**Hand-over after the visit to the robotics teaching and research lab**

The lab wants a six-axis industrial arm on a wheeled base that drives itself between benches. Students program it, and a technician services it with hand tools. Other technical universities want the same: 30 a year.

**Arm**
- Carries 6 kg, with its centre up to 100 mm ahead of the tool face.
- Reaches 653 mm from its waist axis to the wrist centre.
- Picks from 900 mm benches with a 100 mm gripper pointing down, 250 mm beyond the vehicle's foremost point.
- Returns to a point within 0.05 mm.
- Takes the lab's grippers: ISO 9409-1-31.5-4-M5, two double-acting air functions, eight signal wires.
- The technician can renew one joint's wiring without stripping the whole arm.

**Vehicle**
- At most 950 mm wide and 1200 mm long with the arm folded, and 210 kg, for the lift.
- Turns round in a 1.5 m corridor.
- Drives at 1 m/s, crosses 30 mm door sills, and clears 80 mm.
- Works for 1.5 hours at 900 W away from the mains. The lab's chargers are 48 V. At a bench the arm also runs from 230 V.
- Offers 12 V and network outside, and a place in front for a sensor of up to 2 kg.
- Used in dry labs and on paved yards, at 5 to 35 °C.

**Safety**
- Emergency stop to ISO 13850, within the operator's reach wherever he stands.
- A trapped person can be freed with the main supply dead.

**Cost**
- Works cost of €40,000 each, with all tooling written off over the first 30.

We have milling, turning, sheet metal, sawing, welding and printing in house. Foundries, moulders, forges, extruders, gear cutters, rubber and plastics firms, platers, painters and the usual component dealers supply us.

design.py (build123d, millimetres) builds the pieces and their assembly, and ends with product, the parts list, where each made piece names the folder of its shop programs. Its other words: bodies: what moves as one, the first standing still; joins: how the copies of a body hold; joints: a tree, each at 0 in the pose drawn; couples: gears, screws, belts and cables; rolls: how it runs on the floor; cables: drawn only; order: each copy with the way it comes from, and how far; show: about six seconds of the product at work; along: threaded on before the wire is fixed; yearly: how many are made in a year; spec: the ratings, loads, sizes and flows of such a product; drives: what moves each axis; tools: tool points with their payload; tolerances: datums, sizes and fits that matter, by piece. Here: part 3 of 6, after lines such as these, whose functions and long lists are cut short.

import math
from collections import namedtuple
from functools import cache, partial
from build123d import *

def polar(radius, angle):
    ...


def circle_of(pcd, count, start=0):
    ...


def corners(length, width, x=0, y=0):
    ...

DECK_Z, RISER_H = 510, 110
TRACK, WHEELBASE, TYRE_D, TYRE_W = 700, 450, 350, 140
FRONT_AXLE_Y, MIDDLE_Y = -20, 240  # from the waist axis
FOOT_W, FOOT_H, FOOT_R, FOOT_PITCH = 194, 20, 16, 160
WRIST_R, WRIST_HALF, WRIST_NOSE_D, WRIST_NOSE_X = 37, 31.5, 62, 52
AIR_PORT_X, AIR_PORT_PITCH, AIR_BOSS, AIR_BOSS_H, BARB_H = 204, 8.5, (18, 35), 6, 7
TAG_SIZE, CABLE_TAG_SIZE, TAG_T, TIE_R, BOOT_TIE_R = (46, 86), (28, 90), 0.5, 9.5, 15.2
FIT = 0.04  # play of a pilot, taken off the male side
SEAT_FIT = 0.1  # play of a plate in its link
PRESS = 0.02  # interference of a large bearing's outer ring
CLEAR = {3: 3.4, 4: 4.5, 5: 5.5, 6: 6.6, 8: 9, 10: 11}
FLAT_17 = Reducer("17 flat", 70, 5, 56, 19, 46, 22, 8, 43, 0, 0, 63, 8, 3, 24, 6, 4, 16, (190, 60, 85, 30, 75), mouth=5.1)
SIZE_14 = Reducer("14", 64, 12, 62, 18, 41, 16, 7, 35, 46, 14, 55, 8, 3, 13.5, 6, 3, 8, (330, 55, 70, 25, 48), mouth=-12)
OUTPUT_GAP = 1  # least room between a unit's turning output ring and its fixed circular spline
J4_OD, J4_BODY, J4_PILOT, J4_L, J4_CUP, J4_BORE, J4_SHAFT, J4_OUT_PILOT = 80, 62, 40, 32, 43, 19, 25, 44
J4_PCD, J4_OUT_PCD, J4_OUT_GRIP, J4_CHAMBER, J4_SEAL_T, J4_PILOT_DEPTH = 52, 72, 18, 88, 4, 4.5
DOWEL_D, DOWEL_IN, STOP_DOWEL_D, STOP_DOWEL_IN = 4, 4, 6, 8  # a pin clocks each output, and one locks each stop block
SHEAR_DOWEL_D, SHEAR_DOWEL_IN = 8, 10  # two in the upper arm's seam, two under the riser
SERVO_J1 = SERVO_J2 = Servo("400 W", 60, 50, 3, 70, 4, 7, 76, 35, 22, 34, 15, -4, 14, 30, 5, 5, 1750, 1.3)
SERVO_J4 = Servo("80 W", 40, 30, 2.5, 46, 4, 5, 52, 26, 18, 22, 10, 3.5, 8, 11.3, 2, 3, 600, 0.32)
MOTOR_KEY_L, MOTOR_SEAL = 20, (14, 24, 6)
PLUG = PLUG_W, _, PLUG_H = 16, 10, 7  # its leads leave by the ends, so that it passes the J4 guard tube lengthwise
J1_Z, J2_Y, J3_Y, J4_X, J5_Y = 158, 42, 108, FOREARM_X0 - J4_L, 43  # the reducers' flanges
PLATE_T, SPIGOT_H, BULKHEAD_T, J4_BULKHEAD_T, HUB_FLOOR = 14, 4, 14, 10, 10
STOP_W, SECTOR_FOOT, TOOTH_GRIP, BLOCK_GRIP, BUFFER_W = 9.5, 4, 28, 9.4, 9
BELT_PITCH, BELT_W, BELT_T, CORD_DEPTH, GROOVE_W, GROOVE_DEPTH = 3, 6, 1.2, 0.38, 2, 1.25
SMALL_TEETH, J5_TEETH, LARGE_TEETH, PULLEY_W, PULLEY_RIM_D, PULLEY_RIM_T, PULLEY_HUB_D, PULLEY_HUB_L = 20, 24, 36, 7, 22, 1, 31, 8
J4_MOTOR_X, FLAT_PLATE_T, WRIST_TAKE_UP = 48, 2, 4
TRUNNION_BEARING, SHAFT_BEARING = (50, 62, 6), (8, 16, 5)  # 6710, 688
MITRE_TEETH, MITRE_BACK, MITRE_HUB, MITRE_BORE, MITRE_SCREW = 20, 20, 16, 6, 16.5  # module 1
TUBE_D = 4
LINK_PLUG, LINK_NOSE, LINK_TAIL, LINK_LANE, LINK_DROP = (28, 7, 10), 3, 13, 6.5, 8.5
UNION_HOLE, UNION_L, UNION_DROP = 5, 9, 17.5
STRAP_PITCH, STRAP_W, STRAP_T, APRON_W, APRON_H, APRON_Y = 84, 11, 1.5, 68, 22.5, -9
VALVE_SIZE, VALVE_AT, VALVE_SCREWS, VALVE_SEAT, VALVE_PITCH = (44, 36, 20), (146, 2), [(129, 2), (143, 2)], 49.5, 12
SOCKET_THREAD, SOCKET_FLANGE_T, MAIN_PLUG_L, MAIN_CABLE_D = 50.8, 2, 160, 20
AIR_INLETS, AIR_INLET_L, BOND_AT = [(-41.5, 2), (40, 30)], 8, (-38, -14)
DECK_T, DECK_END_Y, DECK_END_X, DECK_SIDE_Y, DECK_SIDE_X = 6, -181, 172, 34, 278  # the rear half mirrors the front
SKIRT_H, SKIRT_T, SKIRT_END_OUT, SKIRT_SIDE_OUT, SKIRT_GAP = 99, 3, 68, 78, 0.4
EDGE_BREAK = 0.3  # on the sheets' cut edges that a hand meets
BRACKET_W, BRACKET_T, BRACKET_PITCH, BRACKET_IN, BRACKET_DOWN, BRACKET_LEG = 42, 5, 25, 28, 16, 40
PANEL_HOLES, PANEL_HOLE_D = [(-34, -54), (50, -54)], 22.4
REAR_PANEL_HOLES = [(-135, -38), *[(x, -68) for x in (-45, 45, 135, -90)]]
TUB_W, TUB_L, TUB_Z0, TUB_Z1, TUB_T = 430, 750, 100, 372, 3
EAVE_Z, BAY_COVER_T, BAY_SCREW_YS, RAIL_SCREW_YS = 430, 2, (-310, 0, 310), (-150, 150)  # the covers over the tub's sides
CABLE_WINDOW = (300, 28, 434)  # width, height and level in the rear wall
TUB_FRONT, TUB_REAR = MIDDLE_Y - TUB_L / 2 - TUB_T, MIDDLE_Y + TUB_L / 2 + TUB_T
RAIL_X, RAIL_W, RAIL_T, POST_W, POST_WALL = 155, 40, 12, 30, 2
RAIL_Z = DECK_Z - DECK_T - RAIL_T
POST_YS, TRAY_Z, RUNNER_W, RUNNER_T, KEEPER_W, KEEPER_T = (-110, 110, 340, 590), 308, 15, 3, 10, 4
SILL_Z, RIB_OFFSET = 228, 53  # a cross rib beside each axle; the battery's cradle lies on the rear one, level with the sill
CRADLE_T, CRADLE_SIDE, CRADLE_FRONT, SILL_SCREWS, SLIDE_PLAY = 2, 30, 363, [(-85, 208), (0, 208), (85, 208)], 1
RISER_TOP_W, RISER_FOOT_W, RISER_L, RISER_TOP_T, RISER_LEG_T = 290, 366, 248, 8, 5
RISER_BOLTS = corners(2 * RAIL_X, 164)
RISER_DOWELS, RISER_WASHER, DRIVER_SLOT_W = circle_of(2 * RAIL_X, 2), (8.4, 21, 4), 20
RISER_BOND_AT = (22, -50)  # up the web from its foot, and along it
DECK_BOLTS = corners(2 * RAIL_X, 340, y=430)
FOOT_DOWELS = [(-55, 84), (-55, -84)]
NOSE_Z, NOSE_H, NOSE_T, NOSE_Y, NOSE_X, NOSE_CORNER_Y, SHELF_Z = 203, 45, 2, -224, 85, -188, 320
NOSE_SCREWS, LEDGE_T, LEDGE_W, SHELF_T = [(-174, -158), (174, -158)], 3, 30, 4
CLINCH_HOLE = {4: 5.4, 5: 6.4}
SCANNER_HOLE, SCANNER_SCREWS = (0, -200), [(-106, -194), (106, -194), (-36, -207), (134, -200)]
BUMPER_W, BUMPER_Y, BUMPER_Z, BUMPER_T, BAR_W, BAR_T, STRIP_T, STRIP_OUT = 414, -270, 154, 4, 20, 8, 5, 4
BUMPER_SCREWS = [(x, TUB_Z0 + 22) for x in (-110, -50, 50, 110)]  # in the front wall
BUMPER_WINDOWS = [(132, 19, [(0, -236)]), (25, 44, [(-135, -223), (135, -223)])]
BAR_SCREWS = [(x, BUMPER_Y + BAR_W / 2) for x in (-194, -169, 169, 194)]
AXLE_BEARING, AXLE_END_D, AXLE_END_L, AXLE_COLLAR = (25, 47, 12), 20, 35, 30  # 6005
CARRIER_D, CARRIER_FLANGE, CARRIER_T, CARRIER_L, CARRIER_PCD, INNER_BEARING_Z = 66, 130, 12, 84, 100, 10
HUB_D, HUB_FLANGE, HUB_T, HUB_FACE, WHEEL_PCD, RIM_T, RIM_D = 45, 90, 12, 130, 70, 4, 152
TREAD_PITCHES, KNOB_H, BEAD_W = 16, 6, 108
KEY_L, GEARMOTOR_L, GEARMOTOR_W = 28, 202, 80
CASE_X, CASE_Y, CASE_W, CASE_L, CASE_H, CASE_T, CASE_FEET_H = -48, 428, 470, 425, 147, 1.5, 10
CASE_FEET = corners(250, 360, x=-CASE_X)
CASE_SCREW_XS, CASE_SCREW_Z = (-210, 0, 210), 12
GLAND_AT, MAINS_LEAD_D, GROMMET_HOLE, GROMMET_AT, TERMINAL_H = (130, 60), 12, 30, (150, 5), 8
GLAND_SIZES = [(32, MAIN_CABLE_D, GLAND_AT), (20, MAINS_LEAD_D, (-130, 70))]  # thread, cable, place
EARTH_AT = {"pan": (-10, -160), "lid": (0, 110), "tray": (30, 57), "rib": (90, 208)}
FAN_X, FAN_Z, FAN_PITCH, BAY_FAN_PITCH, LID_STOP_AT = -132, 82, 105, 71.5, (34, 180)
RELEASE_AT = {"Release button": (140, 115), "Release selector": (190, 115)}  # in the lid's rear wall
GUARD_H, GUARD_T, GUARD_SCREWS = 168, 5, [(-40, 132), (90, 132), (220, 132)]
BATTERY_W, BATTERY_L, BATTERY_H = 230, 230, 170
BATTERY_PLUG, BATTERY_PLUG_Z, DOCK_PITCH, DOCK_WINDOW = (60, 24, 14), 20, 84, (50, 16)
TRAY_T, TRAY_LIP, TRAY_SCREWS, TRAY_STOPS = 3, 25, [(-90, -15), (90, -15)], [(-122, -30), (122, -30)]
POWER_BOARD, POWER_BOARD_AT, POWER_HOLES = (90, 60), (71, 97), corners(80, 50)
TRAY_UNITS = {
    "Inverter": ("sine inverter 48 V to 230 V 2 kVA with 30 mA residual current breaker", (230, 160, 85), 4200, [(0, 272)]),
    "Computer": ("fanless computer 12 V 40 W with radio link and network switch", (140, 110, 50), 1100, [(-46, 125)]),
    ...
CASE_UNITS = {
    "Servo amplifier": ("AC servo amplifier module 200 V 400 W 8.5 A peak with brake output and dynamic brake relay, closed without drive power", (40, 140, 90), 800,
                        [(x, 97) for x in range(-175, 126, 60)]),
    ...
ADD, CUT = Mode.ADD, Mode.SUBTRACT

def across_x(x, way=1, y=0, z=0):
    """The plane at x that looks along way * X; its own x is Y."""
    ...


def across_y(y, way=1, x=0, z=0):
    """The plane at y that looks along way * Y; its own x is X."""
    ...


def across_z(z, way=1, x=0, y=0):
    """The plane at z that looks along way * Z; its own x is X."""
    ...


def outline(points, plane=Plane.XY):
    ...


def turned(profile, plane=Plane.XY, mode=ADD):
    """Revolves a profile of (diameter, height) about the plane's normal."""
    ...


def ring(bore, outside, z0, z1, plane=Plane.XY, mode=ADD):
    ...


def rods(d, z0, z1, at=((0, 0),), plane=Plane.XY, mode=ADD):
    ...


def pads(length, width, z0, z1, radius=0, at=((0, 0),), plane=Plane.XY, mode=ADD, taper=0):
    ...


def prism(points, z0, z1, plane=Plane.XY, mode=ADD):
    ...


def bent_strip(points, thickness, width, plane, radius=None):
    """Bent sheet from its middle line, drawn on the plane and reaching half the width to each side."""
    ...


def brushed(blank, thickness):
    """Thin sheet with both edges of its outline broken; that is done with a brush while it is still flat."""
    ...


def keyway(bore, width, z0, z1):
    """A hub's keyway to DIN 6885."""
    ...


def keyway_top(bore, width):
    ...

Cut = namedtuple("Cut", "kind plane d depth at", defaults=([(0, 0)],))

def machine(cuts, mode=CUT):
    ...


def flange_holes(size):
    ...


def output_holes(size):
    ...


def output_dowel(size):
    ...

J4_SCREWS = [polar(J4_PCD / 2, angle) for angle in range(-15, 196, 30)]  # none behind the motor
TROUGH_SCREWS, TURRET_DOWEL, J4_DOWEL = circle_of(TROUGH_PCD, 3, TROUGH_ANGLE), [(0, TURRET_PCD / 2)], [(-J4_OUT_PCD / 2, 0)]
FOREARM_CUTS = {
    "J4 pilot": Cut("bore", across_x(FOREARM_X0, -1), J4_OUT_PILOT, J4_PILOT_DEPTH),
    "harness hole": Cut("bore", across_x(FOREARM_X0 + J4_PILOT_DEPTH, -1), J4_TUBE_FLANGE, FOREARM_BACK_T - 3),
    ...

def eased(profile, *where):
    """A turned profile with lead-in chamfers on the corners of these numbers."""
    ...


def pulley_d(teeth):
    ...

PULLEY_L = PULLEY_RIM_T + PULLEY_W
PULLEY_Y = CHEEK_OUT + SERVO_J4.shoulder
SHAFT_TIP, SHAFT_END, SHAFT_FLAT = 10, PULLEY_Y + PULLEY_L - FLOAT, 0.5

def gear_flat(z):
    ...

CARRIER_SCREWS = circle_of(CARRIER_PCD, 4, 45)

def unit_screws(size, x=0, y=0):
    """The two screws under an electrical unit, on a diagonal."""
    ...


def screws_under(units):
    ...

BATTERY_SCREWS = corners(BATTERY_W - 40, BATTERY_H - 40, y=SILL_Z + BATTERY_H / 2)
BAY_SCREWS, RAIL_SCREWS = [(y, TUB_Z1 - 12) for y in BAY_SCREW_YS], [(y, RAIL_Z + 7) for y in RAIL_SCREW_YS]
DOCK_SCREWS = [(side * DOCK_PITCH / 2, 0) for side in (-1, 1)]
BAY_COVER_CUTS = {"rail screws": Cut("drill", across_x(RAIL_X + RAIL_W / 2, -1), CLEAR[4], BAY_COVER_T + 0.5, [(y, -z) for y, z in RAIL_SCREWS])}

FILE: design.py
def bay_cover_as_cut():  # closes the electrical bay against the wheel well
    wall, rail = (TUB_W + BAY_COVER_T) / 2, RAIL_X + (RAIL_W + BAY_COVER_T) / 2
    with BuildPart() as cover:
        bent_strip([(wall, TUB_Z1 - 24), (wall, EAVE_Z + 1), (rail, RAIL_Z + 1), (rail, RAIL_Z + RAIL_T - 0.2)], BAY_COVER_T, RAIL_L, Plane.XZ)
        rods(CLEAR[4], 0, TUB_W, BAY_SCREWS, across_x(0), CUT)
        machine(BAY_COVER_CUTS)
    return cover.part


def make_bay_cover():
    return brushed(bay_cover_as_cut(), BAY_COVER_T)


CRADLE_FACE, SILL_FACE = across_y(CRADLE_FRONT, z=TRAY_Z), across_y(TUB_REAR - TUB_T, -1)
DOCK_FACE = across_y(CRADLE_FRONT, z=SILL_Z + BATTERY_PLUG_Z)
CRADLE_SCREWS = [(x, -z) for x, z in TRAY_SCREWS]


def make_battery_cradle():  # it guides the pack onto its socket; the tray's lip is screwed to its front wall
    side, floor, front = BATTERY_W / 2 + SLIDE_PLAY + CRADLE_T / 2, SILL_Z - CRADLE_T / 2, CRADLE_FRONT - CRADLE_T / 2
    start, end, back, top = CRADLE_FRONT + 10, RUNNER_REAR - 8, RUNNER_REAR - CRADLE_T / 2, SILL_Z + CRADLE_SIDE
    with BuildPart() as cradle:
        bent_strip([(-side, top), (-side, floor), (side, floor), (side, top)], CRADLE_T, end - start, across_y((start + end) / 2, -1))
        bent_strip([(back, SILL_Z - CRADLE_SIDE), (back, floor), (front, floor), (front, TRAY_Z - 5)], CRADLE_T, BATTERY_W - 20, Plane.YZ)
        pads(150, 190, floor - CRADLE_T, SILL_Z, 10, [(0, (start + end) / 2)], mode=CUT)
        rods(CLINCH_HOLE[5], 0, CRADLE_T, SILL_SCREWS, SILL_FACE, CUT)
        pads(*DOCK_WINDOW, -CRADLE_T, 0, 2, plane=DOCK_FACE, mode=CUT)
        rods(CLINCH_HOLE[4], -CRADLE_T, 0, DOCK_SCREWS, DOCK_FACE, CUT)
        rods(CLINCH_HOLE[5], -CRADLE_T, 0, CRADLE_SCREWS, CRADLE_FACE, CUT)
    return cradle.part


def make_battery_guide():  # holds the pack level while it is drawn out
    level, back = SILL_Z + BATTERY_H + SLIDE_PLAY + TUB_T / 2, RUNNER_REAR - TUB_T / 2
    with BuildPart() as guide:
        bent_strip([(back - BATTERY_L / 2, level), (back, level), (back, level + 17)], TUB_T, 160, Plane.YZ)
    return guide.part


POST_L, RAIL_L = RAIL_Z - TUB_Z0 - TUB_T, TUB_L + 2 * TUB_T
RUNNER_X, RUNNER_FRONT, RUNNER_REAR = RAIL_X - POST_W / 2, POST_YS[0] - POST_W / 2, TUB_REAR - TUB_T
RUNNER_L, TRAY_W = RUNNER_REAR - RUNNER_FRONT, 2 * (RUNNER_X - RUNNER_T - SLIDE_PLAY)
POST_CUTS = {"vent": Cut("drill", across_y(POST_W / 2, z=40), 4, POST_WALL + 1)}

RAIL_CUTS = {"bolts": Cut("tap", across_z(RAIL_T), 8, RAIL_T + 3, [(0, y - MIDDLE_Y) for x, y in RISER_BOLTS + DECK_BOLTS if x > 0]),
             "dowel": Cut("ream", across_z(RAIL_T), SHEAR_DOWEL_D, RAIL_T + 1, [(0, -MIDDLE_Y)]),
             **{f"cover screws {side}": Cut("tap", across_x(side * RAIL_W / 2, side, z=-RAIL_Z), 4, 8, [(y, side * z) for y, z in RAIL_SCREWS])
                for side in (1, -1)}}


def make_post():
    with BuildPart() as post:
        pads(POST_W, POST_W, 0, POST_L, 2 * POST_WALL)
        pads(POST_W - 2 * POST_WALL, POST_W - 2 * POST_WALL, 0, POST_L, POST_WALL, mode=CUT)
        machine(POST_CUTS)
    return post.part


def make_rail():
    with BuildPart() as rail:
        pads(RAIL_W, RAIL_L, 0, RAIL_T)
        machine(RAIL_CUTS)
    return rail.part


def make_tray_runner():  # an angle that carries the tray's edge and guides it, from the front post to the hatch
    with BuildPart() as runner:
        prism([(0, 0), (RUNNER_W, 0), (RUNNER_W, RUNNER_T), (RUNNER_T, RUNNER_T), (RUNNER_T, RUNNER_W), (0, RUNNER_W)], 0, RUNNER_L)
    return runner.part


def make_tray_keeper():  # lies over the tray's edge for the runner's whole length
    with BuildPart() as keeper:
        pads(KEEPER_W, KEEPER_T, 0, RUNNER_L)
    return keeper.part


def make_tray():  # a drawer with lead-ins; two screw heads stop it at the rear wall
    front, rear, lip = RUNNER_FRONT + 3, CRADLE_FRONT - 8, CRADLE_FRONT + TRAY_T / 2
    with BuildPart() as tray:
        half = [(TRAY_W / 2 - 5, front), (TRAY_W / 2, front + 15), (TRAY_W / 2, rear - 15), (TRAY_W / 2 - 5, rear)]
        prism(half + [(-x, y) for x, y in half[::-1]], 0, TRAY_T)
        bent_strip([(rear - 10, TRAY_T / 2), (lip, TRAY_T / 2), (lip, -TRAY_LIP)], TRAY_T, BATTERY_W - 20, Plane.YZ)
        rods(CLEAR[6], -TRAY_T, 0, TRAY_SCREWS, across_y(CRADLE_FRONT, -1), CUT)
        rods(CLEAR[4], 0, TRAY_T, [*screws_under(TRAY_UNITS), EARTH_AT["tray"]], mode=CUT)
        machine(TRAY_CUTS)
    return tray.part


TRAY_CUTS = {"standoffs": Cut("ream", across_z(TRAY_T, 1, *POWER_BOARD_AT), 4.2, TRAY_T + 1, POWER_HOLES),
             "stops": Cut("tap", across_z(TRAY_T), 4, TRAY_T + 1.5, TRAY_STOPS)}
DECK_RIGHT = [(DECK_END_X, DECK_END_Y), (DECK_SIDE_X, DECK_SIDE_Y), (DECK_SIDE_X, 2 * MIDDLE_Y - DECK_SIDE_Y), (DECK_END_X, 2 * MIDDLE_Y - DECK_END_Y)]
DECK_CORNERS = DECK_RIGHT + [(-x, y) for x, y in DECK_RIGHT[::-1]]
# The deck's edges are numbered from the front, anticlockwise; each has these brackets, from its middle.
EDGE_BRACKETS = [(-88, 88), (10,), (-73, 73), (-10,)] * 2


def deck_edge(k):
    """The middle of the deck's top edge: x along it, y inward."""
    a, b = Vector(*DECK_CORNERS[k - 1], DECK_Z), Vector(*DECK_CORNERS[k], DECK_Z)
    return Plane((a + b) / 2, x_dir=b - a, z_dir=(0, 0, 1)).location


def skirt_slope(k):
    return math.degrees(math.atan2(SKIRT_H, SKIRT_SIDE_OUT if k % 4 else SKIRT_END_OUT))


def skirt_face(k):
    """The inner face of a skirt panel, from its deck edge; y runs up the slope."""
    return Pos(0, -SKIRT_GAP) * Rot(skirt_slope(k), 0, 0)


def bracket_holes(middles, y):
    return [(x + side * BRACKET_PITCH / 2, y) for x in middles for side in (-1, 1)]


DECK_SCREWS = [deck_edge(k) * Pos(*at) for k, middles in enumerate(EDGE_BRACKETS) for at in bracket_holes(middles, BRACKET_IN)]
DECK_CUTS = {"case screws": Cut("tap", across_z(DECK_T, 1, CASE_X, CASE_Y), 6, DECK_T + 2.5, CASE_FEET)}


def make_deck():
    with BuildPart() as deck:
        prism(DECK_CORNERS, 0, DECK_T)
        rods(5, 0, DECK_T, [tuple(at.position)[:2] for at in DECK_SCREWS], mode=CUT)
        rods(CLEAR[8], 0, DECK_T, RISER_BOLTS + DECK_BOLTS + RISER_DOWELS, mode=CUT)
        rods(GROMMET_HOLE, 0, DECK_T, [GROMMET_AT], across_z(0, 1, CASE_X, CASE_Y), CUT)
        machine(DECK_CUTS)
    return deck.part


def skirt_panel(k, holes=()):
    """A facet, trimmed just short of its two neighbours."""
    place, length = deck_edge(k) * skirt_face(k), SKIRT_H / math.sin(math.radians(skirt_slope(k)))
    facet = outline([(-400, -length), (400, -length), (400, -1.5), (-400, -1.5)])
    for other in (k - 1, k + 1):
        facet = facet.split(Plane(place.inverse() * deck_edge(other) * skirt_face(other)).offset(-SKIRT_GAP / 2), Keep.BOTTOM)
    with BuildPart() as panel:
        extrude(facet, SKIRT_T, dir=(0, 0, 1))
        rods(5, 0, SKIRT_T, bracket_holes(EDGE_BRACKETS[k], -BRACKET_DOWN), mode=CUT)
        if holes:
            rods(PANEL_HOLE_D, 0, SKIRT_T, holes, mode=CUT)
    return panel.part


def make_front_panel():
    return skirt_panel(0)


def make_rear_panel():
    return skirt_panel(0, REAR_PANEL_HOLES)


def make_front_corner_panel():
    return skirt_panel(1, PANEL_HOLES)


def make_rear_corner_panel():
    return skirt_panel(1)


def make_side_panel():
    return skirt_panel(2)


def bracket_cuts(k):
    return {"deck screws": Cut("tap", across_z(-DECK_T), 4, BRACKET_T + 1.5, bracket_holes([0], BRACKET_IN)),
            "panel screws": Cut("tap", Plane(skirt_face(k)), 4, BRACKET_T + 1.5, bracket_holes([0], -BRACKET_DOWN))}


def skirt_bracket(k):
    run, rise = polar(1, skirt_slope(k))
    _, y, z = (skirt_face(k) * Pos(0, -BRACKET_LEG, -BRACKET_T / 2)).position
    level = -DECK_T - BRACKET_T / 2
    with BuildPart() as bracket:
        bent_strip([(y, z), (y + (level - z) * run / rise, level), (BRACKET_IN + 8, level)], BRACKET_T, BRACKET_W, Plane.YZ)
        machine(bracket_cuts(k))
    return bracket.part


def make_end_bracket():
    return skirt_bracket(0)


def make_side_bracket():
    return skirt_bracket(1)


RISER_TOP_CUTS = {"dowels": Cut("ream", across_z(RISER_TOP_T), 6, RISER_TOP_T + 1, FOOT_DOWELS)}


def make_riser_top():
    with BuildPart() as top:
        pads(RISER_TOP_W, RISER_L, 0, RISER_TOP_T, 2)
        rods(CLEAR[10], 0, RISER_TOP_T, corners(FOOT_PITCH, FOOT_PITCH), mode=CUT)
        machine(RISER_TOP_CUTS)
    return top.part


LEG_HEEL, LEG_KNEE = Vector(RISER_FOOT_W / 2, 0, RISER_LEG_T / 2), Vector(RISER_TOP_W / 2, 0, RISER_H - RISER_TOP_T - RISER_LEG_T / 2)
LEG_WEB = Plane(LEG_HEEL, x_dir=LEG_KNEE - LEG_HEEL, z_dir=Vector(0, 1, 0).cross(LEG_KNEE - LEG_HEEL)).offset(RISER_LEG_T / 2)
RISER_LEG_CUTS = {"bolts": Cut("drill", across_z(0, -1), CLEAR[8], RISER_LEG_T + 0.5, [at for at in RISER_BOLTS if at[0] > 0]),
                  "dowel": Cut("ream", across_z(0, -1), SHEAR_DOWEL_D + SEAT_FIT, RISER_LEG_T + 1, RISER_DOWELS[:1]),
                  "earth stud": Cut("tap", LEG_WEB, 4, RISER_LEG_T + 1.5, [(RISER_BOND_AT[0], -RISER_BOND_AT[1])])}


def make_riser_leg():
    (heel, _, low), (knee, _, high) = LEG_HEEL, LEG_KNEE
    with BuildPart() as leg:
        bent_strip([(RAIL_X - 24, low), (heel, low), (knee, high), (knee - 40, high)], RISER_LEG_T, RISER_L, Plane.XZ)
        for _, y in RISER_LEG_CUTS["bolts"].at:  # a slot up the web and through its knee lets a socket down onto each bolt
            pads(80, DRIVER_SLOT_W, -RISER_LEG_T, 0, 6, [((LEG_KNEE - LEG_HEEL).length - 24, -y)], LEG_WEB, CUT)
            pads(40, DRIVER_SLOT_W, high - 2 * RISER_LEG_T, high + RISER_LEG_T, 6, [(knee + 4, y)], mode=CUT)
        machine(RISER_LEG_CUTS)
    return leg.part


NOSE_FRONT = [(-TUB_W / 2 + 2, NOSE_CORNER_Y), (-NOSE_X, NOSE_Y), (NOSE_X, NOSE_Y), (TUB_W / 2 - 2, NOSE_CORNER_Y)]
NOSE_OUTLINE = [*NOSE_FRONT, (TUB_W / 2 - 2, TUB_FRONT - 0.5), (-TUB_W / 2 + 2, TUB_FRONT - 0.5)]


def nose_as_cut():
    with BuildPart() as nose:
        prism(NOSE_OUTLINE, 0, NOSE_T)
        for a, b in zip(NOSE_FRONT, NOSE_FRONT[1:]):
            along = Vector(b) - Vector(a)
            edge = Plane(Vector(a) + along / 2, x_dir=(-along.Y, along.X, 0), z_dir=along)
            bent_strip([(1, NOSE_T / 2), (-1.5 * NOSE_T, NOSE_T / 2), (-1.5 * NOSE_T, NOSE_T - NOSE_H)], NOSE_T, along.length - 1, edge)
        rods(CLEAR[5], 0, NOSE_T, NOSE_SCREWS, mode=CUT)
    return nose.part


def make_nose():
    return brushed(nose_as_cut(), NOSE_T)


SHELF_CUTS = {"sensor screws": Cut("tap", across_z(SHELF_T), 4, SHELF_T + 1.5, SCANNER_SCREWS)}


def make_shelf():
    with BuildPart() as shelf:
        prism(NOSE_OUTLINE, 0, SHELF_T)
        rods(36, 0, SHELF_T, [SCANNER_HOLE], mode=CUT)
        rods(CLEAR[5], 0, SHELF_T, NOSE_SCREWS, mode=CUT)
        machine(SHELF_CUTS)
    return shelf.part


def make_ledge():
    back = TUB_FRONT - LEDGE_T / 2
    with BuildPart() as ledge:
        bent_strip([(back - LEDGE_W, -LEDGE_T / 2), (back, -LEDGE_T / 2), (back, -LEDGE_W)], LEDGE_T, TUB_W - 50, Plane.YZ)
        rods(CLINCH_HOLE[5], -LEDGE_T, 0, NOSE_SCREWS, mode=CUT)
    return ledge.part


BUMPER_BAR_CUTS = {"screws": Cut("tap", across_z(BAR_T), 5, BAR_T + 2, BAR_SCREWS)}


def make_bumper_plate():
    back, floor = TUB_FRONT - BUMPER_T / 2, BUMPER_T - BUMPER_Z
    with BuildPart() as plate:
        pads(BUMPER_W, 40, 0, BUMPER_T, 10, [(0, BUMPER_Y + 20)])
        bent_strip([(BUMPER_Y + 20, BUMPER_T / 2), (back, BUMPER_T / 2), (back, floor + TUB_Z0 + 6)], BUMPER_T, BUMPER_W, Plane.YZ)
        for length, width, at in BUMPER_WINDOWS:
            pads(length, width, 0, BUMPER_T, 3, at, mode=CUT)
        rods(CLEAR[8], 0, BUMPER_T, BUMPER_SCREWS, across_y(TUB_FRONT, -1, z=floor), CUT)
        rods(CLEAR[5], 0, BUMPER_T, BAR_SCREWS, mode=CUT)
    return plate.part


def make_bumper_bar():
    with BuildPart() as bar:
        with BuildSketch(across_z(0, y=BUMPER_Y + BAR_W / 2)):
            SlotOverall(BUMPER_W + 14, BAR_W)
        extrude(amount=BAR_T)
        machine(BUMPER_BAR_CUTS)
    return bar.part


def make_bumper_strip():
    with BuildPart() as strip:
        pads(178, BAR_W, 0, STRIP_T, 4, [(0, BUMPER_Y + BAR_W / 2 - STRIP_OUT)])
    return strip.part


# ---------------------------------------------------------------- wheel hubs; z runs outward from the tub's wall
OUTER_BEARING_Z, SPACER_Z, AXLE_TIP = CARRIER_L - AXLE_BEARING[2], INNER_BEARING_Z + AXLE_BEARING[2], HUB_FACE + RIM_T - 0.5
AXLE_SEAT, AXLE_D = AXLE_BEARING[1] - PRESS, AXLE_BEARING[0] + PRESS / 2
CARRIER_PROFILE = eased([(AXLE_SEAT, CARRIER_L), (AXLE_SEAT, OUTER_BEARING_Z), (42, OUTER_BEARING_Z), (42, SPACER_Z),
                         (AXLE_SEAT, SPACER_Z), (AXLE_SEAT, 0), (CARRIER_FLANGE, 0), (CARRIER_FLANGE, CARRIER_T),
                         (CARRIER_D + 6, CARRIER_T), (CARRIER_D, CARRIER_T + 3), (CARRIER_D, CARRIER_L)], 0, 5, 6, 7, 10)
CARRIER_CUTS = {"screws": Cut("drill", across_z(0, -1), CLEAR[8], CARRIER_T + 1, CARRIER_SCREWS)}
AXLE_PROFILE = eased([(0, AXLE_TIP), (0, -AXLE_END_L), (AXLE_END_D - FIT, -AXLE_END_L), (AXLE_END_D - FIT, 4), (AXLE_END_D + 2, 5), (AXLE_COLLAR, 5),
                      (AXLE_COLLAR, INNER_BEARING_Z), (AXLE_D, INNER_BEARING_Z), (AXLE_D, AXLE_TIP)], 2, 8)
AXLE_CUTS = {"end screw": Cut("tap", across_z(AXLE_TIP), 8, 20),
             "gearbox key seat": Cut("slot", across_x(AXLE_END_D / 2, z=-16), 6, 3.5, circle_of(KEY_L - 6, 2, 90)),
             "hub key seat": Cut("slot", across_x(AXLE_D / 2, z=108), 8, 4, circle_of(KEY_L - 8, 2, 90))}
SPACER_PROFILE = [(26, OUTER_BEARING_Z), (26, SPACER_Z), (AXLE_COLLAR, SPACER_Z), (AXLE_COLLAR, OUTER_BEARING_Z)]
HUB_BORE = AXLE_BEARING[0] + FIT
HUB_PROFILE = eased([(HUB_BORE, HUB_FACE + RIM_T + 0.5), (HUB_BORE, CARRIER_L), (AXLE_COLLAR + 1, CARRIER_L), (AXLE_COLLAR + 1, CARRIER_L + 2),
                     (HUB_D, CARRIER_L + 2), (HUB_D, HUB_FACE - HUB_T), (HUB_FLANGE, HUB_FACE - HUB_T), (HUB_FLANGE, HUB_FACE),
                     (HUB_D, HUB_FACE), (HUB_D, HUB_FACE + RIM_T + 0.5)], 0, 1, 4, 6, 7, 9)
HUB_CUTS = {"wheel bolts": Cut("tap", across_z(HUB_FACE), 8, HUB_T + 3, circle_of(WHEEL_PCD, 4, 45))}


def make_bearing_housing():
    with BuildPart() as housing:
        turned(CARRIER_PROFILE)
        machine(CARRIER_CUTS)
    return housing.part


def make_axle():
    with BuildPart() as axle:
        turned(AXLE_PROFILE)
        machine(AXLE_CUTS)
    return axle.part


def make_bearing_spacer():
    with BuildPart() as spacer:
        turned(SPACER_PROFILE)
    return spacer.part


def make_wheel_hub():
    with BuildPart() as hub:
        turned(HUB_PROFILE)
        keyway(AXLE_BEARING[0], 8, CARRIER_L, HUB_FACE + RIM_T + 1)
        machine(HUB_CUTS)
    return hub.part


# ---------------------------------------------------------------- controller case
CASE_SCREWS = [(x, CASE_SCREW_Z) for x in CASE_SCREW_XS]
FAN_SCREWS = corners(FAN_PITCH, FAN_PITCH, FAN_X, FAN_Z)
CASE_FRONT = across_y(-CASE_L / 2, -1)
GRILLE_W, GRILLE_L, GRILLE_PITCH, GRILLE_COUNT = 5, 18, (8.5, 22), (11, 5)


def controller_pan_as_cut():
    side, floor, end = (CASE_W - CASE_T) / 2, CASE_T / 2, CASE_L / 2 - 1.5 * CASE_T
    with BuildPart() as pan:
        bent_strip([(-side, CASE_H - 2), (-side, floor), (side, floor), (side, CASE_H - 2)], CASE_T, CASE_L - 6 * CASE_T - 2, Plane.XZ)
        for way in (1, -1):
            bent_strip([(way * (end - 10), floor), (way * end, floor), (way * end, CASE_SCREW_Z + 9)], CASE_T, CASE_W - 12, Plane.YZ)
        rods(CLINCH_HOLE[4], -CASE_L, 0, CASE_SCREWS, CASE_FRONT, CUT)
        for d, _, at in GLAND_SIZES:
            rods(d + 0.5, 0, CASE_W, [at], across_x(0), CUT)
        for d, at in ((CLEAR[6], CASE_FEET), (CLEAR[4], [*screws_under(CASE_UNITS), EARTH_AT["pan"]]), (GROMMET_HOLE, [GROMMET_AT])):
            rods(d, 0, CASE_T, at, mode=CUT)
    return pan.part


def with_grilles(plain, broken):
    """The lid with a field of slots in each end, in line with the fan."""
    with BuildPart() as slot:
        pads(GRILLE_W, GRILLE_L, -CASE_T, 0)
        if broken:
            with BuildSketch(across_z(-CASE_T)):
                Rectangle(GRILLE_W + 2 * EDGE_BREAK, GRILLE_L + 2 * EDGE_BREAK)
            extrude(amount=EDGE_BREAK, taper=45)
            mirror(about=across_z(-CASE_T / 2))
    with BuildPart() as lid:
        add(plain)
        with Locations(CASE_FRONT, CASE_FRONT.offset(CASE_T - CASE_L)), Locations((FAN_X, FAN_Z)), GridLocations(*GRILLE_PITCH, *GRILLE_COUNT):
            add(slot.part, mode=CUT)
    return lid.part


def plain_lid():
    end, top = (CASE_L - CASE_T) / 2, CASE_H - CASE_T / 2
    with BuildPart() as lid:
        bent_strip([(-end, 1), (-end, top), (end, top), (end, 1)], CASE_T, CASE_W, Plane.YZ)
        rods(CLEAR[4], -CASE_L, 0, CASE_SCREWS, CASE_FRONT, CUT)
        rods(CLEAR[4], -CASE_T, 0, FAN_SCREWS, CASE_FRONT, CUT)
        rods(CLEAR[4], -CASE_L, CASE_T - CASE_L, [EARTH_AT["lid"]], CASE_FRONT, CUT)
        rods(PANEL_HOLE_D, -CASE_L, CASE_T - CASE_L, RELEASE_AT.values(), CASE_FRONT, CUT)
        rods(CLINCH_HOLE[4], -CASE_T, 0, GUARD_SCREWS, CASE_FRONT, CUT)
        rods(PANEL_HOLE_D, top - CASE_T, CASE_H, [LID_STOP_AT], mode=CUT)  # for the upper stop button
    return lid.part


def make_controller_pan():
    return brushed(controller_pan_as_cut(), CASE_T)


def controller_lid_as_cut():
    return with_grilles(plain_lid(), broken=False)


def make_controller_lid():
    return with_grilles(brushed(plain_lid(), CASE_T), broken=True)


def make_guard():
    half, top, (step, low) = CASE_W / 2, CASE_H + GUARD_H, GUARD_SCREWS[0]
    with BuildPart() as guard:
        with BuildSketch() as sketch:
            with BuildLine():
                sweep_back = RadiusArc((-half, CASE_H - 5), (step - 15, top), 240)
                Polyline(sweep_back @ 1, (half, top), (half, low - 30), (step - 15, low - 30), (step - 15, CASE_H - 5), sweep_back @ 0)
            make_face()
            fillet([v for v in sketch.vertices() if v.X > step or v.Y < top - 1], 5)
        extrude(amount=GUARD_T, dir=(0, 0, 1))
        rods(5.5, 0, GUARD_T, GUARD_SCREWS, mode=CUT)
    return guard.part


# ================================================================ bought parts
HEX_FLATS = {8: 13, 10: 16}


def hexagon(flats, z0, z1, mode=ADD):
    prism(circle_of(flats / math.cos(math.radians(30)), 6), z0, z1, mode=mode)


def screw(standard, d, length):
    with BuildPart() as part:
        shank = [(0, -length), (d - 0.7, -length), (d, 0.35 - length), (d, 0)]
        if standard == "ISO4762":
            head = {3: 5.5, 4: 7, 5: 8.5, 6: 10, 8: 13}[d]
            turned([*shank, (head, 0), (head, 0.9 * d), (0.9 * head, d), (0, d)])
            hexagon({3: 2.5, 4: 3, 5: 4, 6: 5, 8: 6}[d], 0.45 * d, d, CUT)
        elif standard == "ISO7380":
            turned([*shank, (1.9 * d, 0), (1.9 * d, 0.08 * d), (1.72 * d, 0.22 * d), (0.8 * d, 0.55 * d), (0, 0.55 * d)])
            hexagon(0.62 * d, 0.2 * d, d, CUT)
        elif standard == "ISO4017":
            turned([*shank, (0, 0)])
            hexagon(HEX_FLATS[d], 0, {8: 5.3, 10: 6.4}[d])
        else:
            turned([*shank, (0, 0)])
            hexagon(d / 2, -d / 2, 0, CUT)
    return part.part


def nut(d, flats, height):
    with BuildPart() as part:
        hexagon(flats, 0, height)
        rods(d, 0, height, mode=CUT)
    return part.part


def round_part(*profile):
    with BuildPart() as part:
        turned(profile)
    return part.part


def sleeve(bore, outside, length):
    return round_part((bore, 0), (outside, 0), (outside, length), (bore, length))


def bearing_ring(size, outer):
    bore, outside, width = size
    race = bore + 0.32 * (outside - bore)
    return sleeve(race + 0.1, outside, width) if outer else sleeve(bore, race, width)


def parallel_key(width, height, length):
    with BuildPart() as key:
        with BuildSketch():
            SlotOverall(length, width, rotation=90)
        extrude(amount=height)
    return key.part


def shaft_key(d, width, z0, z1):
    top = keyway_top(d, width) - 0.2
    pads(width, width - FIT, z0 + 1, z1 - 1, at=[(top - width / 2, 0)])


def end_thread(motor):
    return Cut("tap", across_z(motor.tip), motor.end_screw, 2 * motor.end_screw + 1.5)


def motor_length(motor):
    return motor.stator + motor.brake + motor.encoder


def socket_places(motor):
    """The power and the encoder socket, on the motor's +x side."""
    return [across_x(motor.frame / 2, z=z) for z in (-motor.stator - motor.brake / 2, motor.encoder / 2 - motor_length(motor))]


def socket(plane, key, mode=ADD, play=0, plug_size=PLUG):
    """A socket with a latch rib. Its key groove lies so far along one side, and takes only the plug with that rib."""
    w, h, groove = plug_size[0] / 2 - 2 + play, plug_size[1] / 2 - 1.4 + play, 0.5 - play
    prism([(-w, -h), (w, -h), (w, h), (key + groove, h), (key + groove, h - 1), (key - groove, h - 1), (key - groove, h), (-w, h)], 0, 5, plane, mode)
    pads(4 + 2 * play, 2 * h + 0.8, 3, 5, plane=plane, mode=mode)


KEYS = {"A": 4.5, "B": -4.5, "C": 3, "D": -3, "Power": 8, "Signal": -8}


def keyed_plug(key, size=PLUG):
    with BuildPart() as plug:
        pads(*size[:2], 0, size[2], 1.5)
        socket(Plane.XY, KEYS[key], CUT, 0.05, size)
    return plug.part


def link_socket(key):
    """It snaps into the bracket's apron from behind; z = 0 is the apron's front."""
    width, thickness, _ = LINK_PLUG
    with BuildPart() as part:
        pads(width, thickness, -LINK_TAIL, LINK_NOSE, 1)
        pads(width + 4, thickness, -STRAP_T - 2, -STRAP_T, 1)
        prism([(-width / 2 - 0.6, 0), (width / 2 + 0.6, 0), (width / 2 - 0.2, 2.5), (0.2 - width / 2, 2.5)], -2, 2, Plane.XZ)
        socket(across_z(LINK_NOSE), KEYS[key], plug_size=LINK_PLUG)
    return part.part


def motor_case(motor, z0, z1):
    """A length of the square frame, relieved at the corners for the screws."""
    half, land = motor.frame / 2, motor.frame * 0.22 if motor.frame > 50 else motor.frame * 0.38
    quarter = [(half, land), (land, half)]
    prism([(x * c - y * s, x * s + y * c) for c, s in circle_of(2, 4) for x, y in quarter], z0, z1)


def motor_part(motor, part):
    rear = -motor.stator - motor.brake
    with BuildPart() as piece:
        if part == "stator":
            motor_case(motor, -motor.stator, -motor.flange)
            pads(motor.frame, motor.frame, -motor.flange, 0, motor.frame / 10 + 1)
            rods(motor.pilot - FIT, 0, motor.pilot_h)
            rods(CLEAR[motor.screw] if motor.frame > 50 else motor.screw, -motor.flange - 2, 0, circle_of(motor.pcd, 4, 45), mode=CUT)
            rods(motor.rotor + 1, 8 - motor.stator, -10, mode=CUT)
            rods(motor.journal + 0.06, -motor.stator, motor.pilot_h, mode=CUT)
            if motor.frame > 50:
                rods(MOTOR_SEAL[1], motor.pilot_h - MOTOR_SEAL[2], motor.pilot_h, mode=CUT)
        elif part == "oil seal":
            bore, outside, width = MOTOR_SEAL
            turned([(bore + 0.4, 0), (outside + 0.2, 0), (outside + 0.2, width), (outside - 3, width), (outside - 3, 2), (bore + 3, 2),
                    (bore + 2, width - 1), (bore - 0.5, width - 1)], across_z(motor.pilot_h - width))
        elif part == "brake":
            motor_case(motor, rear, -motor.stator)
            rods(motor.rotor + 5, -motor.stator - 6, -motor.stator - 2, mode=CUT)
            rods(motor.journal + 1, rear, 0, mode=CUT)
            socket(socket_places(motor)[0], KEYS["A"])
        elif part == "encoder":
            motor_case(motor, rear - motor.encoder, rear)
            rods(motor.rotor + 5, rear - motor.encoder + 3, rear, mode=CUT)
            socket(socket_places(motor)[1], KEYS["B"])
        else:
            rods(motor.journal, rear - 6, motor.shoulder)
            rods(motor.shaft - FIT / 2, motor.shoulder, motor.tip)
            rods(motor.rotor, 8.1 - motor.stator, -10.1)
            rods(motor.rotor, rear - 7, rear - 6)  # code disc
            rods(motor.rotor + 3, -motor.stator - 5.7, -motor.stator - 2.3)  # brake disc
            shaft_key(motor.shaft, motor.key, max(motor.shoulder, motor.tip - MOTOR_KEY_L - 2), motor.tip)
            machine({"end screw": end_thread(motor)})
    return piece.part


HUB_TOP, CUP_WALL, RUNNING = SERVO_J1.tip - PLATE_T - SPIGOT_H + 3, 0.6, 0.1
J5_PULLEY_Z = J5_Y - PULLEY_Y
J5_END_THREAD = Cut("tap", across_z(J5_PULLEY_Z - PULLEY_L + 0.2, -1), 3, 7.5)
J4_FIXED_THREADS = Cut("tap", across_z(0, -1), 3, 7, [(x, -y) for x, y in J4_SCREWS])


def output_threads(size):
    return Cut("sink", across_z(size.out_h), size.out_screw, size.out_t, output_holes(size))


def dowel_seat(at, top):
    rods(DOWEL_D + FIT / 2, top - DOWEL_IN - 0.5, top, at, mode=CUT)


def keyed_hub(top):
    """A wave generator's hub on the motor's shaft, with the seat of its end screw."""
    rods(26, -1.5, top)
    rods(SERVO_J1.shaft, -2, HUB_TOP - 3, mode=CUT)
    rods(CLEAR[SERVO_J1.end_screw], 0, HUB_TOP, mode=CUT)
    rods(10, HUB_TOP, top + 1, mode=CUT)
    keyway(SERVO_J1.shaft, SERVO_J1.key, -2, HUB_TOP - 3)


def roller_track(d, z, width):
    """The vee in which a crossed roller bearing's rollers run."""
    return [(d, z - width / 2), (d + width, z), (d, z + width / 2)]


def reducer_part(size, part):
    floor, middle, cup_floor = size.out_h - size.out_t, (size.out_h - size.out_t + min(size.body_h, size.out_h)) / 2, size.out_t / 4
    cam_top = size.mouth + size.cup / 7
    ring_z = cam_top if size is FLAT_17 else min(size.flange, floor - OUTPUT_GAP)
    with BuildPart() as piece:
        if part == "circular spline":
            ring(size.cup + RUNNING, size.od, 0, min(size.flange, ring_z))
            if size.pilot:
                ring(size.cup + RUNNING, size.pilot - FIT, -size.pilot_h, 0)
            if size is SIZE_14:  # with the input shaft's bearings
                ring(8 + RUNNING, size.cup + 1, -size.pilot_h, size.mouth - RUNNING)
                ring(8 + RUNNING, 24, MITRE_BACK + 1 - WRIST_NOSE_X, -size.pilot_h)
            if size is FLAT_17:
                ring(SHAFT_BEARING[1], size.cup + 1, 0, size.flange)
                ring(size.cup + RUNNING, size.body - FIT, 0, ring_z)
            rods(CLEAR[size.screw], 0, size.flange, flange_holes(size), mode=CUT)
        elif part == "bearing outer ring":
            bore = size.out_d + RUNNING
            turned([(bore, ring_z), *roller_track(bore, middle, size.out_t / 2), (bore, size.body_h),
                    (size.body - FIT, size.body_h), (size.body - FIT, ring_z)])
            if ring_z < size.flange:  # its foot is the front of the flange, so the unit's screws clamp it onto the circular spline
                ring(size.pcd, size.od, ring_z, size.flange)
                rods(CLEAR[size.screw], ring_z, size.flange, flange_holes(size), mode=CUT)
            if size.body > size.pcd:
                rods(9, size.flange, size.body_h, flange_holes(size), mode=CUT)
        elif part == "bearing inner ring":
            outside = size.out_d - FIT
            turned([(size.out_bore, floor), (outside, floor), *roller_track(outside, middle, size.out_t / 2), (outside, size.out_h),
                    (size.out_bore, size.out_h)])
            machine({"output screws": output_threads(size)})
            dowel_seat(output_dowel(size), size.out_h)
        elif part == "flexspline":
            inside = size.cup - 2 * CUP_WALL
            turned([(inside, size.mouth), (size.cup, size.mouth), (size.cup, floor), (size.out_bore, floor), (size.out_bore, floor - cup_floor),
                    (inside, floor - cup_floor)])
        else:
            rods(size.cup - 2 * CUP_WALL - RUNNING, size.mouth, cam_top)
            if size is SIZE_14:
                rods(8, MITRE_BACK - WRIST_NOSE_X, cam_top)
                rods(MITRE_BORE - FIT / 2, SHAFT_TIP - WRIST_NOSE_X, cam_top)
                gear_flat(MITRE_SCREW - WRIST_NOSE_X)
            elif size is FLAT_17:
                tip = J5_END_THREAD.plane.origin.Z
                rods(SERVO_J4.journal, J5_PULLEY_Z, 0)
                rods(SHAFT_BEARING[0], 0, floor + SHAFT_BEARING[2])
                rods(SERVO_J4.shaft - FIT / 2, tip, 0)
                shaft_key(SERVO_J4.shaft, SERVO_J4.key, tip, J5_PULLEY_Z)
                machine({"end screw": J5_END_THREAD})
            else:
                keyed_hub(HUB_TOP)
    return piece.part


def hat_reducer_part(size, part):
    """The flexspline's brim and the bearing's outer ring stand still, and the circular spline is the output."""
    brim, inside, teeth_top, middle = 4, size.cup - 2 * CUP_WALL, size.out_h - 3, size.flange / 2 + 2
    with BuildPart() as piece:
        if part == "circular spline":
            ring(size.cup + RUNNING, size.out_d - FIT, size.body_h, size.out_h)
            machine({"output screws": output_threads(size)})
            dowel_seat(output_dowel(size), size.out_h)
        elif part == "bearing inner ring":
            turned([(size.cup + 4, brim + 1), (size.body, brim + 1), *roller_track(size.body, middle, 10), (size.body, size.body_h),
                    (size.cup + 4, size.body_h)])
        elif part == "bearing outer ring":
            bore = size.body + RUNNING
            turned([(bore, brim), *roller_track(bore, middle, 10), (bore, size.flange), (size.od, size.flange), (size.od, brim)])
        elif part == "flexspline":
            turned([(inside, teeth_top), (size.cup, teeth_top), (size.cup, brim), (size.od, brim), (size.od, 0), (size.pilot - FIT, 0),
                    (size.pilot - FIT, -size.pilot_h), (inside, -size.pilot_h)])
        else:
            rods(inside - RUNNING, teeth_top - size.cup / 7, teeth_top)
            keyed_hub(teeth_top)
        if part in ("bearing outer ring", "flexspline"):
            rods(CLEAR[size.screw], 0, size.flange, flange_holes(size), mode=CUT)
    return piece.part


J4_PULLEY_X = J4_MOTOR_X + SERVO_J4.shoulder + PULLEY_L

def hollow_reducer_part(part):
    ring_z, brim, race = J4_L - J4_OUT_GRIP, J4_L - 4, 58
    with BuildPart() as piece:
        if part == "circular spline":
            turned([(J4_SHAFT + RUNNING, -4), (J4_PILOT - FIT, -4), (J4_PILOT - FIT, 0), (J4_BODY, 0), (J4_BODY, ring_z - 2),
                    (J4_CUP + RUNNING, ring_z - 2), (J4_CUP + RUNNING, 2), (J4_SHAFT + RUNNING, 2)])
            machine({"screws": J4_FIXED_THREADS})
        elif part == "bearing inner ring":
            turned([(J4_CUP + 2, ring_z - 2), (race, ring_z - 2), *roller_track(race, 20, 6), (race, brim - 1), (J4_CUP + 2, brim - 1)])
        elif part == "bearing outer ring":
            turned([(race + RUNNING, ring_z), *roller_track(race + RUNNING, 20, 6), (race + RUNNING, brim), (J4_OD, brim), (J4_OD, ring_z)])
        elif part == "flexspline":
            inside, pilot = J4_CUP - 2 * CUP_WALL, J4_OUT_PILOT - FIT
            turned([(inside, 3), (J4_CUP, 3), (J4_CUP, brim), (J4_OD, brim), (J4_OD, J4_L), (pilot, J4_L), (pilot, J4_L + 3),
                    (J4_SHAFT + RUNNING, J4_L + 3), (J4_SHAFT + RUNNING, brim), (inside, brim)])
        else:
            ring(J4_BORE, J4_SHAFT, J4_PULLEY_X - PULLEY_W - J4_X, J4_L + 3)
            ring(J4_BORE, J4_CUP - 2 * CUP_WALL - RUNNING, 2.1, 10)
            pads(2, 12, -16, -12, at=[(J4_SHAFT / 2 - SHAFT_FLAT + 1, 0)], plane=across_z(-0.5), mode=CUT)
        if part in ("bearing outer ring", "flexspline"):
            rods(CLEAR[3], ring_z, J4_L, FOREARM_CUTS["J4 screws"].at, mode=CUT)
            dowel_seat(J4_DOWEL, J4_L)
    return piece.part


def belt(driver, driven, centres):
    """A toothed belt, drawn as its back; the driver stands at the origin."""
    turn = 90 + math.degrees(math.asin((pulley_d(driven) - pulley_d(driver)) / 2 / centres))
    with BuildPart() as band:
        for grow, mode in ((BELT_T, ADD), (0, CUT)):
            small, large = pulley_d(driver) / 2 + grow, pulley_d(driven) / 2 + grow
            with BuildSketch():
                with BuildLine():
                    near, far = CenterArc((0, 0), small, turn, 360 - 2 * turn), CenterArc((centres, 0), large, -turn, 2 * turn)
                    Line(near @ 1, far @ 0)
                    Line(far @ 1, near @ 0)
                make_face()
            extrude(amount=BELT_W, mode=mode)
    return band.part


def mitre_gear():
    """Module 1, 20 teeth; the apex of the pitch cone is the origin."""
    flank = [(12.5, 0.86), (13.3, 0.88), (13.7, 0.83), (14.14, 0.72), (14.6, 0.55), (15.1, 0.3)]  # along the back cone, half thickness
    cone = math.sqrt(0.5)
    heel = [Vector(s * cone, half, MITRE_TEETH - s * cone) for s, half in flank + [(s, -half) for s, half in flank[::-1]]]
    tooth = Solid.make_loft([Wire.make_polygon([p * share for p in heel]) for share in (0.995, 0.7)], ruled=True)
    with BuildPart() as gear:
        turned([(MITRE_BORE, 8.6), (10.4, 8.6), (12.6, 7.5), (18.2, 10.9), (MITRE_HUB, 12), (MITRE_HUB, MITRE_BACK), (MITRE_BORE, MITRE_BACK)])
        with PolarLocations(0, MITRE_TEETH):
            add(tooth)
        machine({"set screw": GEAR_THREAD})
    return gear.part


GEAR_THREAD = Cut("sink", across_x(MITRE_HUB / 2, z=MITRE_SCREW), 3, 5.6)
VALVE_THREADS = Cut("tap", across_z(0, 1, -VALVE_AT[0], -VALVE_AT[1]), 3, 7, VALVE_SCREWS)
VALVE_SOCKET = across_y(VALVE_SIZE[1] / 2, 1, 13, 6 - VALVE_SIZE[2])
SIGNAL_TAIL = 10
TOOL_SOCKET = across_z(-SIGNAL_TAIL, -1).rotated((0, 0, 90))


def valve_block():
    """From the middle of its mounting face: a manifold with three valves side by side under it."""
    length, width, height = VALVE_SIZE
    with BuildPart() as block:
        pads(length, width, -height, 0, 1)
        pads(length, 1, -height, -height / 2, at=circle_of(VALVE_PITCH, 2, 90), mode=CUT)
        socket(VALVE_SOCKET, KEYS["C"])
        machine({"screws": VALVE_THREADS})
    return block.part


def flanged_socket(flange, pitch, body, behind, barrel_d, ahead):
    with BuildPart() as part:
        pads(flange, flange, 0, SOCKET_FLANGE_T, 3)
        rods(body, -behind, 0)
        rods(barrel_d, 0, ahead)
        rods(barrel_d - 5, ahead - 8, ahead, mode=CUT)
        rods(CLEAR[4 if pitch > 30 else 3], 0, SOCKET_FLANGE_T, corners(pitch, pitch), mode=CUT)
    return part.part


def signal_socket():
    with BuildPart() as part:
        add(flanged_socket(31, 24, 19.5, SIGNAL_TAIL, 20, 10.5))
        socket(TOOL_SOCKET, KEYS["D"])
    return part.part


def main_plug():
    with BuildPart() as plug:
        turned([(0, 24), (SOCKET_THREAD, 24), (SOCKET_THREAD, 12), (55, 12), (56, 13), (56, 24), (53, 25), (53, 27), (56, 28), (56, 38),
                (50, 40), (50, 52), (52, 53), (52, 64), (46, 66), (46, 84), (42, 85), (38, 112), (28, MAIN_PLUG_L), (0, MAIN_PLUG_L)])
        rods(3, 53, 64, circle_of(53, 16), mode=CUT)
        pads(60, 14, 70, 82, 3)  # cable clamp and its screws
        rods(7, -10, 10, [(-26, 76), (26, 76)], Plane.XZ)
    return plug.part


def eye_bolt():  # DIN 580 M8
    with BuildPart() as bolt:
        turned([(0, -12), (8, -12), (8, 0), (19, 0), (19, 3), (11, 8), (0, 8)])
        with Locations(Plane.XZ.location * Pos(0, 20)):
            Torus(13, 3.5)
    return bolt.part


def tag_tie(strap=0):
    with BuildPart() as tie:
        Torus(TIE_R, 0.75 if strap else 0.6)
        if strap:
            ring(2 * strap - 1.7, 2 * strap + 2, -1.2, 1.2, across_z(0, y=TIE_R + strap))
    return tie.part


def air_inlet():
    with BuildPart() as inlet:
        turned([(5, -AIR_INLET_L), (8, -AIR_INLET_L), (8, 0), (14, 0), (14, 4), (16, 4), (16, 20), (15, 21), (0, 21), (0, 18), (4, 18),
                (4, 4 - AIR_INLET_L), (5, 4 - AIR_INLET_L)])
    return inlet.part


BARB_L, BARB_BORE, TWIN_BARBS = 4.5, 1.9, circle_of(TUBE_D + 0.5, 2)


def barb(plane):
    turned([(0, 0), (2.6, 0), (2.6, 2), (3.4, 2), (2.4, BARB_L), (0, BARB_L)], plane)


def hose_barb(places=((0, 0),)):
    """An M5 fitting with one barb, or with two on a fork."""
    fork = 2 * (len(places) - 1)
    with BuildPart() as fitting:
        rods(5, -3, 0)
        hexagon(7, 0, BARB_H - BARB_L)
        if fork:
            pads(8.5, 4.5, BARB_H - BARB_L, BARB_H - BARB_L + fork, 2)
        for at in places:
            barb(across_z(BARB_H - BARB_L + fork, 1, *at))
        rods(3.2, -3, 1.5 + fork, mode=CUT)
        rods(BARB_BORE, 1 + fork / 2, BARB_H + fork, places, mode=CUT)
    return fitting.part


def tube_union():
    """It snaps into the bracket's apron from behind; z = 0 is the middle of the sheet."""
    half, root = STRAP_T / 2, UNION_L - BARB_L
    with BuildPart() as union:
        turned([(0, -root), (7, -root), (7, -half), (UNION_HOLE - 0.1, -half), (UNION_HOLE - 0.1, half), (UNION_HOLE + 0.8, half), (4.2, root), (0, root)])
        for side in (1, -1):
            barb(across_z(side * root, side))
        rods(BARB_BORE, -UNION_L, UNION_L, mode=CUT)
    return union.part


def stop_buffer(stop):
    with BuildPart() as pad:
        pads(BUFFER_W, stop.block_h - 0.5, 0, stop.buffer, 1)
    return pad.part


def round_grommet(hole, bore, sheet):
    return round_part((bore, -2), (hole + 5, -2), (hole + 5, 0), (hole, 0), (hole, sheet), (hole + 1, sheet), (hole - 1, sheet + 2), (bore, sheet + 2))


def cable_gland(d, bore):
    return round_part((bore, -10), (d, -10), (d, 0), (1.25 * d, 0), (1.25 * d, 18), (d, 24), (bore, 24))


LUG_L, LUG_T, LUG_D = 18, 1.5, 5.5


def ring_lug():
    with BuildPart() as lug:
        rods(9, 0, LUG_T)
        pads(LUG_L, 4, 0, LUG_T, at=[(LUG_L / 2, 0)])
        rods(LUG_D, 8, LUG_L, [(0, LUG_D / 2 + 0.5)], across_x(0))
        rods(4.3, 0, LUG_T, mode=CUT)
    return lug.part


def panel_fitting(head, strap=False):
    """A socket or switch for a 22 mm hole."""
    with BuildPart() as fitting:
        turned([(0, -22), (22, -22), (22, 0), (26, 0), (26, 3), *head])
        if strap:
            pads(9, 20, 15, 18, 4, [(0, -13)])
            pads(9, 3, 1, 18, 1, [(0, -21)])
            pads(9, 10, 1, 3, 1, [(0, -17)])
    return fitting.part


def window_grommet():
    width, height, _ = CABLE_WINDOW
    with BuildPart() as grommet:
        pads(width, height, 0, TUB_T, 10)
        for z in (-1.5, TUB_T):
            pads(width + 2, height + 2, z, z + 1.5, 11)
        pads(width - 5, height - 5, -2, 2 * TUB_T, 7.5, mode=CUT)
    return grommet.part


def unit_threads(size):
    return Cut("tap", across_z(0, -1), 4, 8, [(x, -y) for x, y in unit_screws(size)])


def electrical_unit(size):
    """A finned case with its terminal strip on top."""
    length, width, height = size
    with BuildPart() as unit:
        pads(length, width, 0, height - TERMINAL_H, 2)
        pads(length - 6, 14, 0, height, 1)
        if width > 50:
            pads(2, width / 2 - 16, 0, height - 1, at=[(x, y) for x in range(8 - length // 2, length // 2 - 4, 12)
                                                      for y in (width / 4 + 5, -width / 4 - 5)])
        machine({"screws": unit_threads(size)})
    return unit.part


BATTERY_THREADS = Cut("tap", across_z(0, -1), 8, 18, [(x, SILL_Z - z) for x, z in BATTERY_SCREWS])
GEARMOTOR_THREADS = Cut("sink", across_z(-TUB_T), 8, 12, CARRIER_SCREWS)


def battery():
    """From the lower edge of its mounting face; y is up."""
    width, height, reach = BATTERY_PLUG
    top = across_y(BATTERY_H, z=BATTERY_L / 2 - 15)
    with BuildPart() as pack:
        pads(BATTERY_W, BATTERY_H, 0, BATTERY_L, 8, [(0, BATTERY_H / 2)])
        chamfer(pack.edges().group_by(Axis.Z)[-1], 4)
        pads(130, 90, -35, 0, 10, plane=top, mode=CUT)  # the sunk handle, over the centre of mass
        pads(130, 20, -12, -1, plane=top)
        pads(width, height, BATTERY_L, BATTERY_L + reach, 3, [(0, BATTERY_PLUG_Z)], taper=8)
        machine({"screws": BATTERY_THREADS})
    return pack.part


DOCK_L, DOCK_TAIL = TUB_REAR - BATTERY_L - CRADLE_FRONT, 12


def battery_socket():
    width, height, reach = BATTERY_PLUG
    with BuildPart() as dock:
        pads(DOCK_PITCH + 12, height + 6, 0, 4, 3)
        pads(width + 8, height + 6, 0, DOCK_L - 2, 3)
        pads(DOCK_WINDOW[0] - 2, DOCK_WINDOW[1] - 2, -DOCK_TAIL, 0, 2)
        pads(width + 0.2, height + 0.2, 0, reach, 3, plane=across_z(DOCK_L, -1), mode=CUT, taper=8)
        rods(CLEAR[4], 0, 4, DOCK_SCREWS, mode=CUT)
    return dock.part


HANDLE_T = 4


def bow_handle():
    half, low = BATTERY_SCREWS[0][0], HANDLE_T / 2
    with BuildPart() as handle:
        side = [(half + 11, low), (half - 20, low), (half - 30, 45)]
        bent_strip(side + [(-x, z) for x, z in side[::-1]], HANDLE_T, 22, Plane.XZ)
        rods(CLEAR[8], 0, HANDLE_T, circle_of(2 * half, 2), mode=CUT)
    return handle.part


def fan_threads(pitch):
    return Cut("sink", across_z(0), 4, 25, corners(pitch, pitch))


def fan(side, pitch):
    with BuildPart() as frame:
        pads(side, side, -25, 0, 4)
        ring(0.35 * side, side - 5, -25, 0, mode=CUT)
        pads(side - 3, 6, -25, -22)
        pads(6, side - 3, -25, -22)
        machine({"screws": fan_threads(pitch)})
    return frame.part


def gearmotor_case():
    with BuildPart() as case:
        pads(90, 90, -TUB_T - 12, -TUB_T, 8)
        rods(AXLE_BEARING[1] - FIT, -TUB_T, 3)
        rods(GEARMOTOR_W - 1, -100, -TUB_T)
        pads(GEARMOTOR_W, GEARMOTOR_W, -180, -99, 8)
        rods(56, -GEARMOTOR_L, -180)
        pads(24, 16, -175, -150, 2, [(0, GEARMOTOR_W / 2)])  # socket
        rods(35 + RUNNING, -60, 3, mode=CUT)
        rods(60, -60, -44, mode=CUT)
        machine({"screws": GEARMOTOR_THREADS})
    return case.part


def gearmotor_output():
    with BuildPart() as output:
        rods(35, -50, 3)
        rods(59, -59.9, -44.1)  # planet carrier
        rods(AXLE_END_D, -AXLE_END_L - 2, 3, mode=CUT)
        keyway(AXLE_END_D, 6, -AXLE_END_L - 2, 3)
    return output.part


def rim():
    """A pressed 6 inch rim about its middle plane."""
    disc, bead = HUB_FACE - (TRACK - TUB_W) / 2, BEAD_W / 2
    with BuildPart() as wheel:
        turned([(HUB_D + 0.2, disc), (RIM_D - 5, disc), (RIM_D - 5, -bead - 2.5), (RIM_D + 22, -bead - 2.5), (RIM_D + 22, -bead), (RIM_D, -bead),
                (RIM_D, bead), (RIM_D + 22, bead), (RIM_D + 22, bead + 2.5), (RIM_D - 5, bead + 2.5), (RIM_D - 5, disc + RIM_T),
                (HUB_D + 0.2, disc + RIM_T)])
        rods(CLEAR[8], disc, disc + RIM_T, HUB_CUTS["wheel bolts"].at, mode=CUT)
    return wheel.part
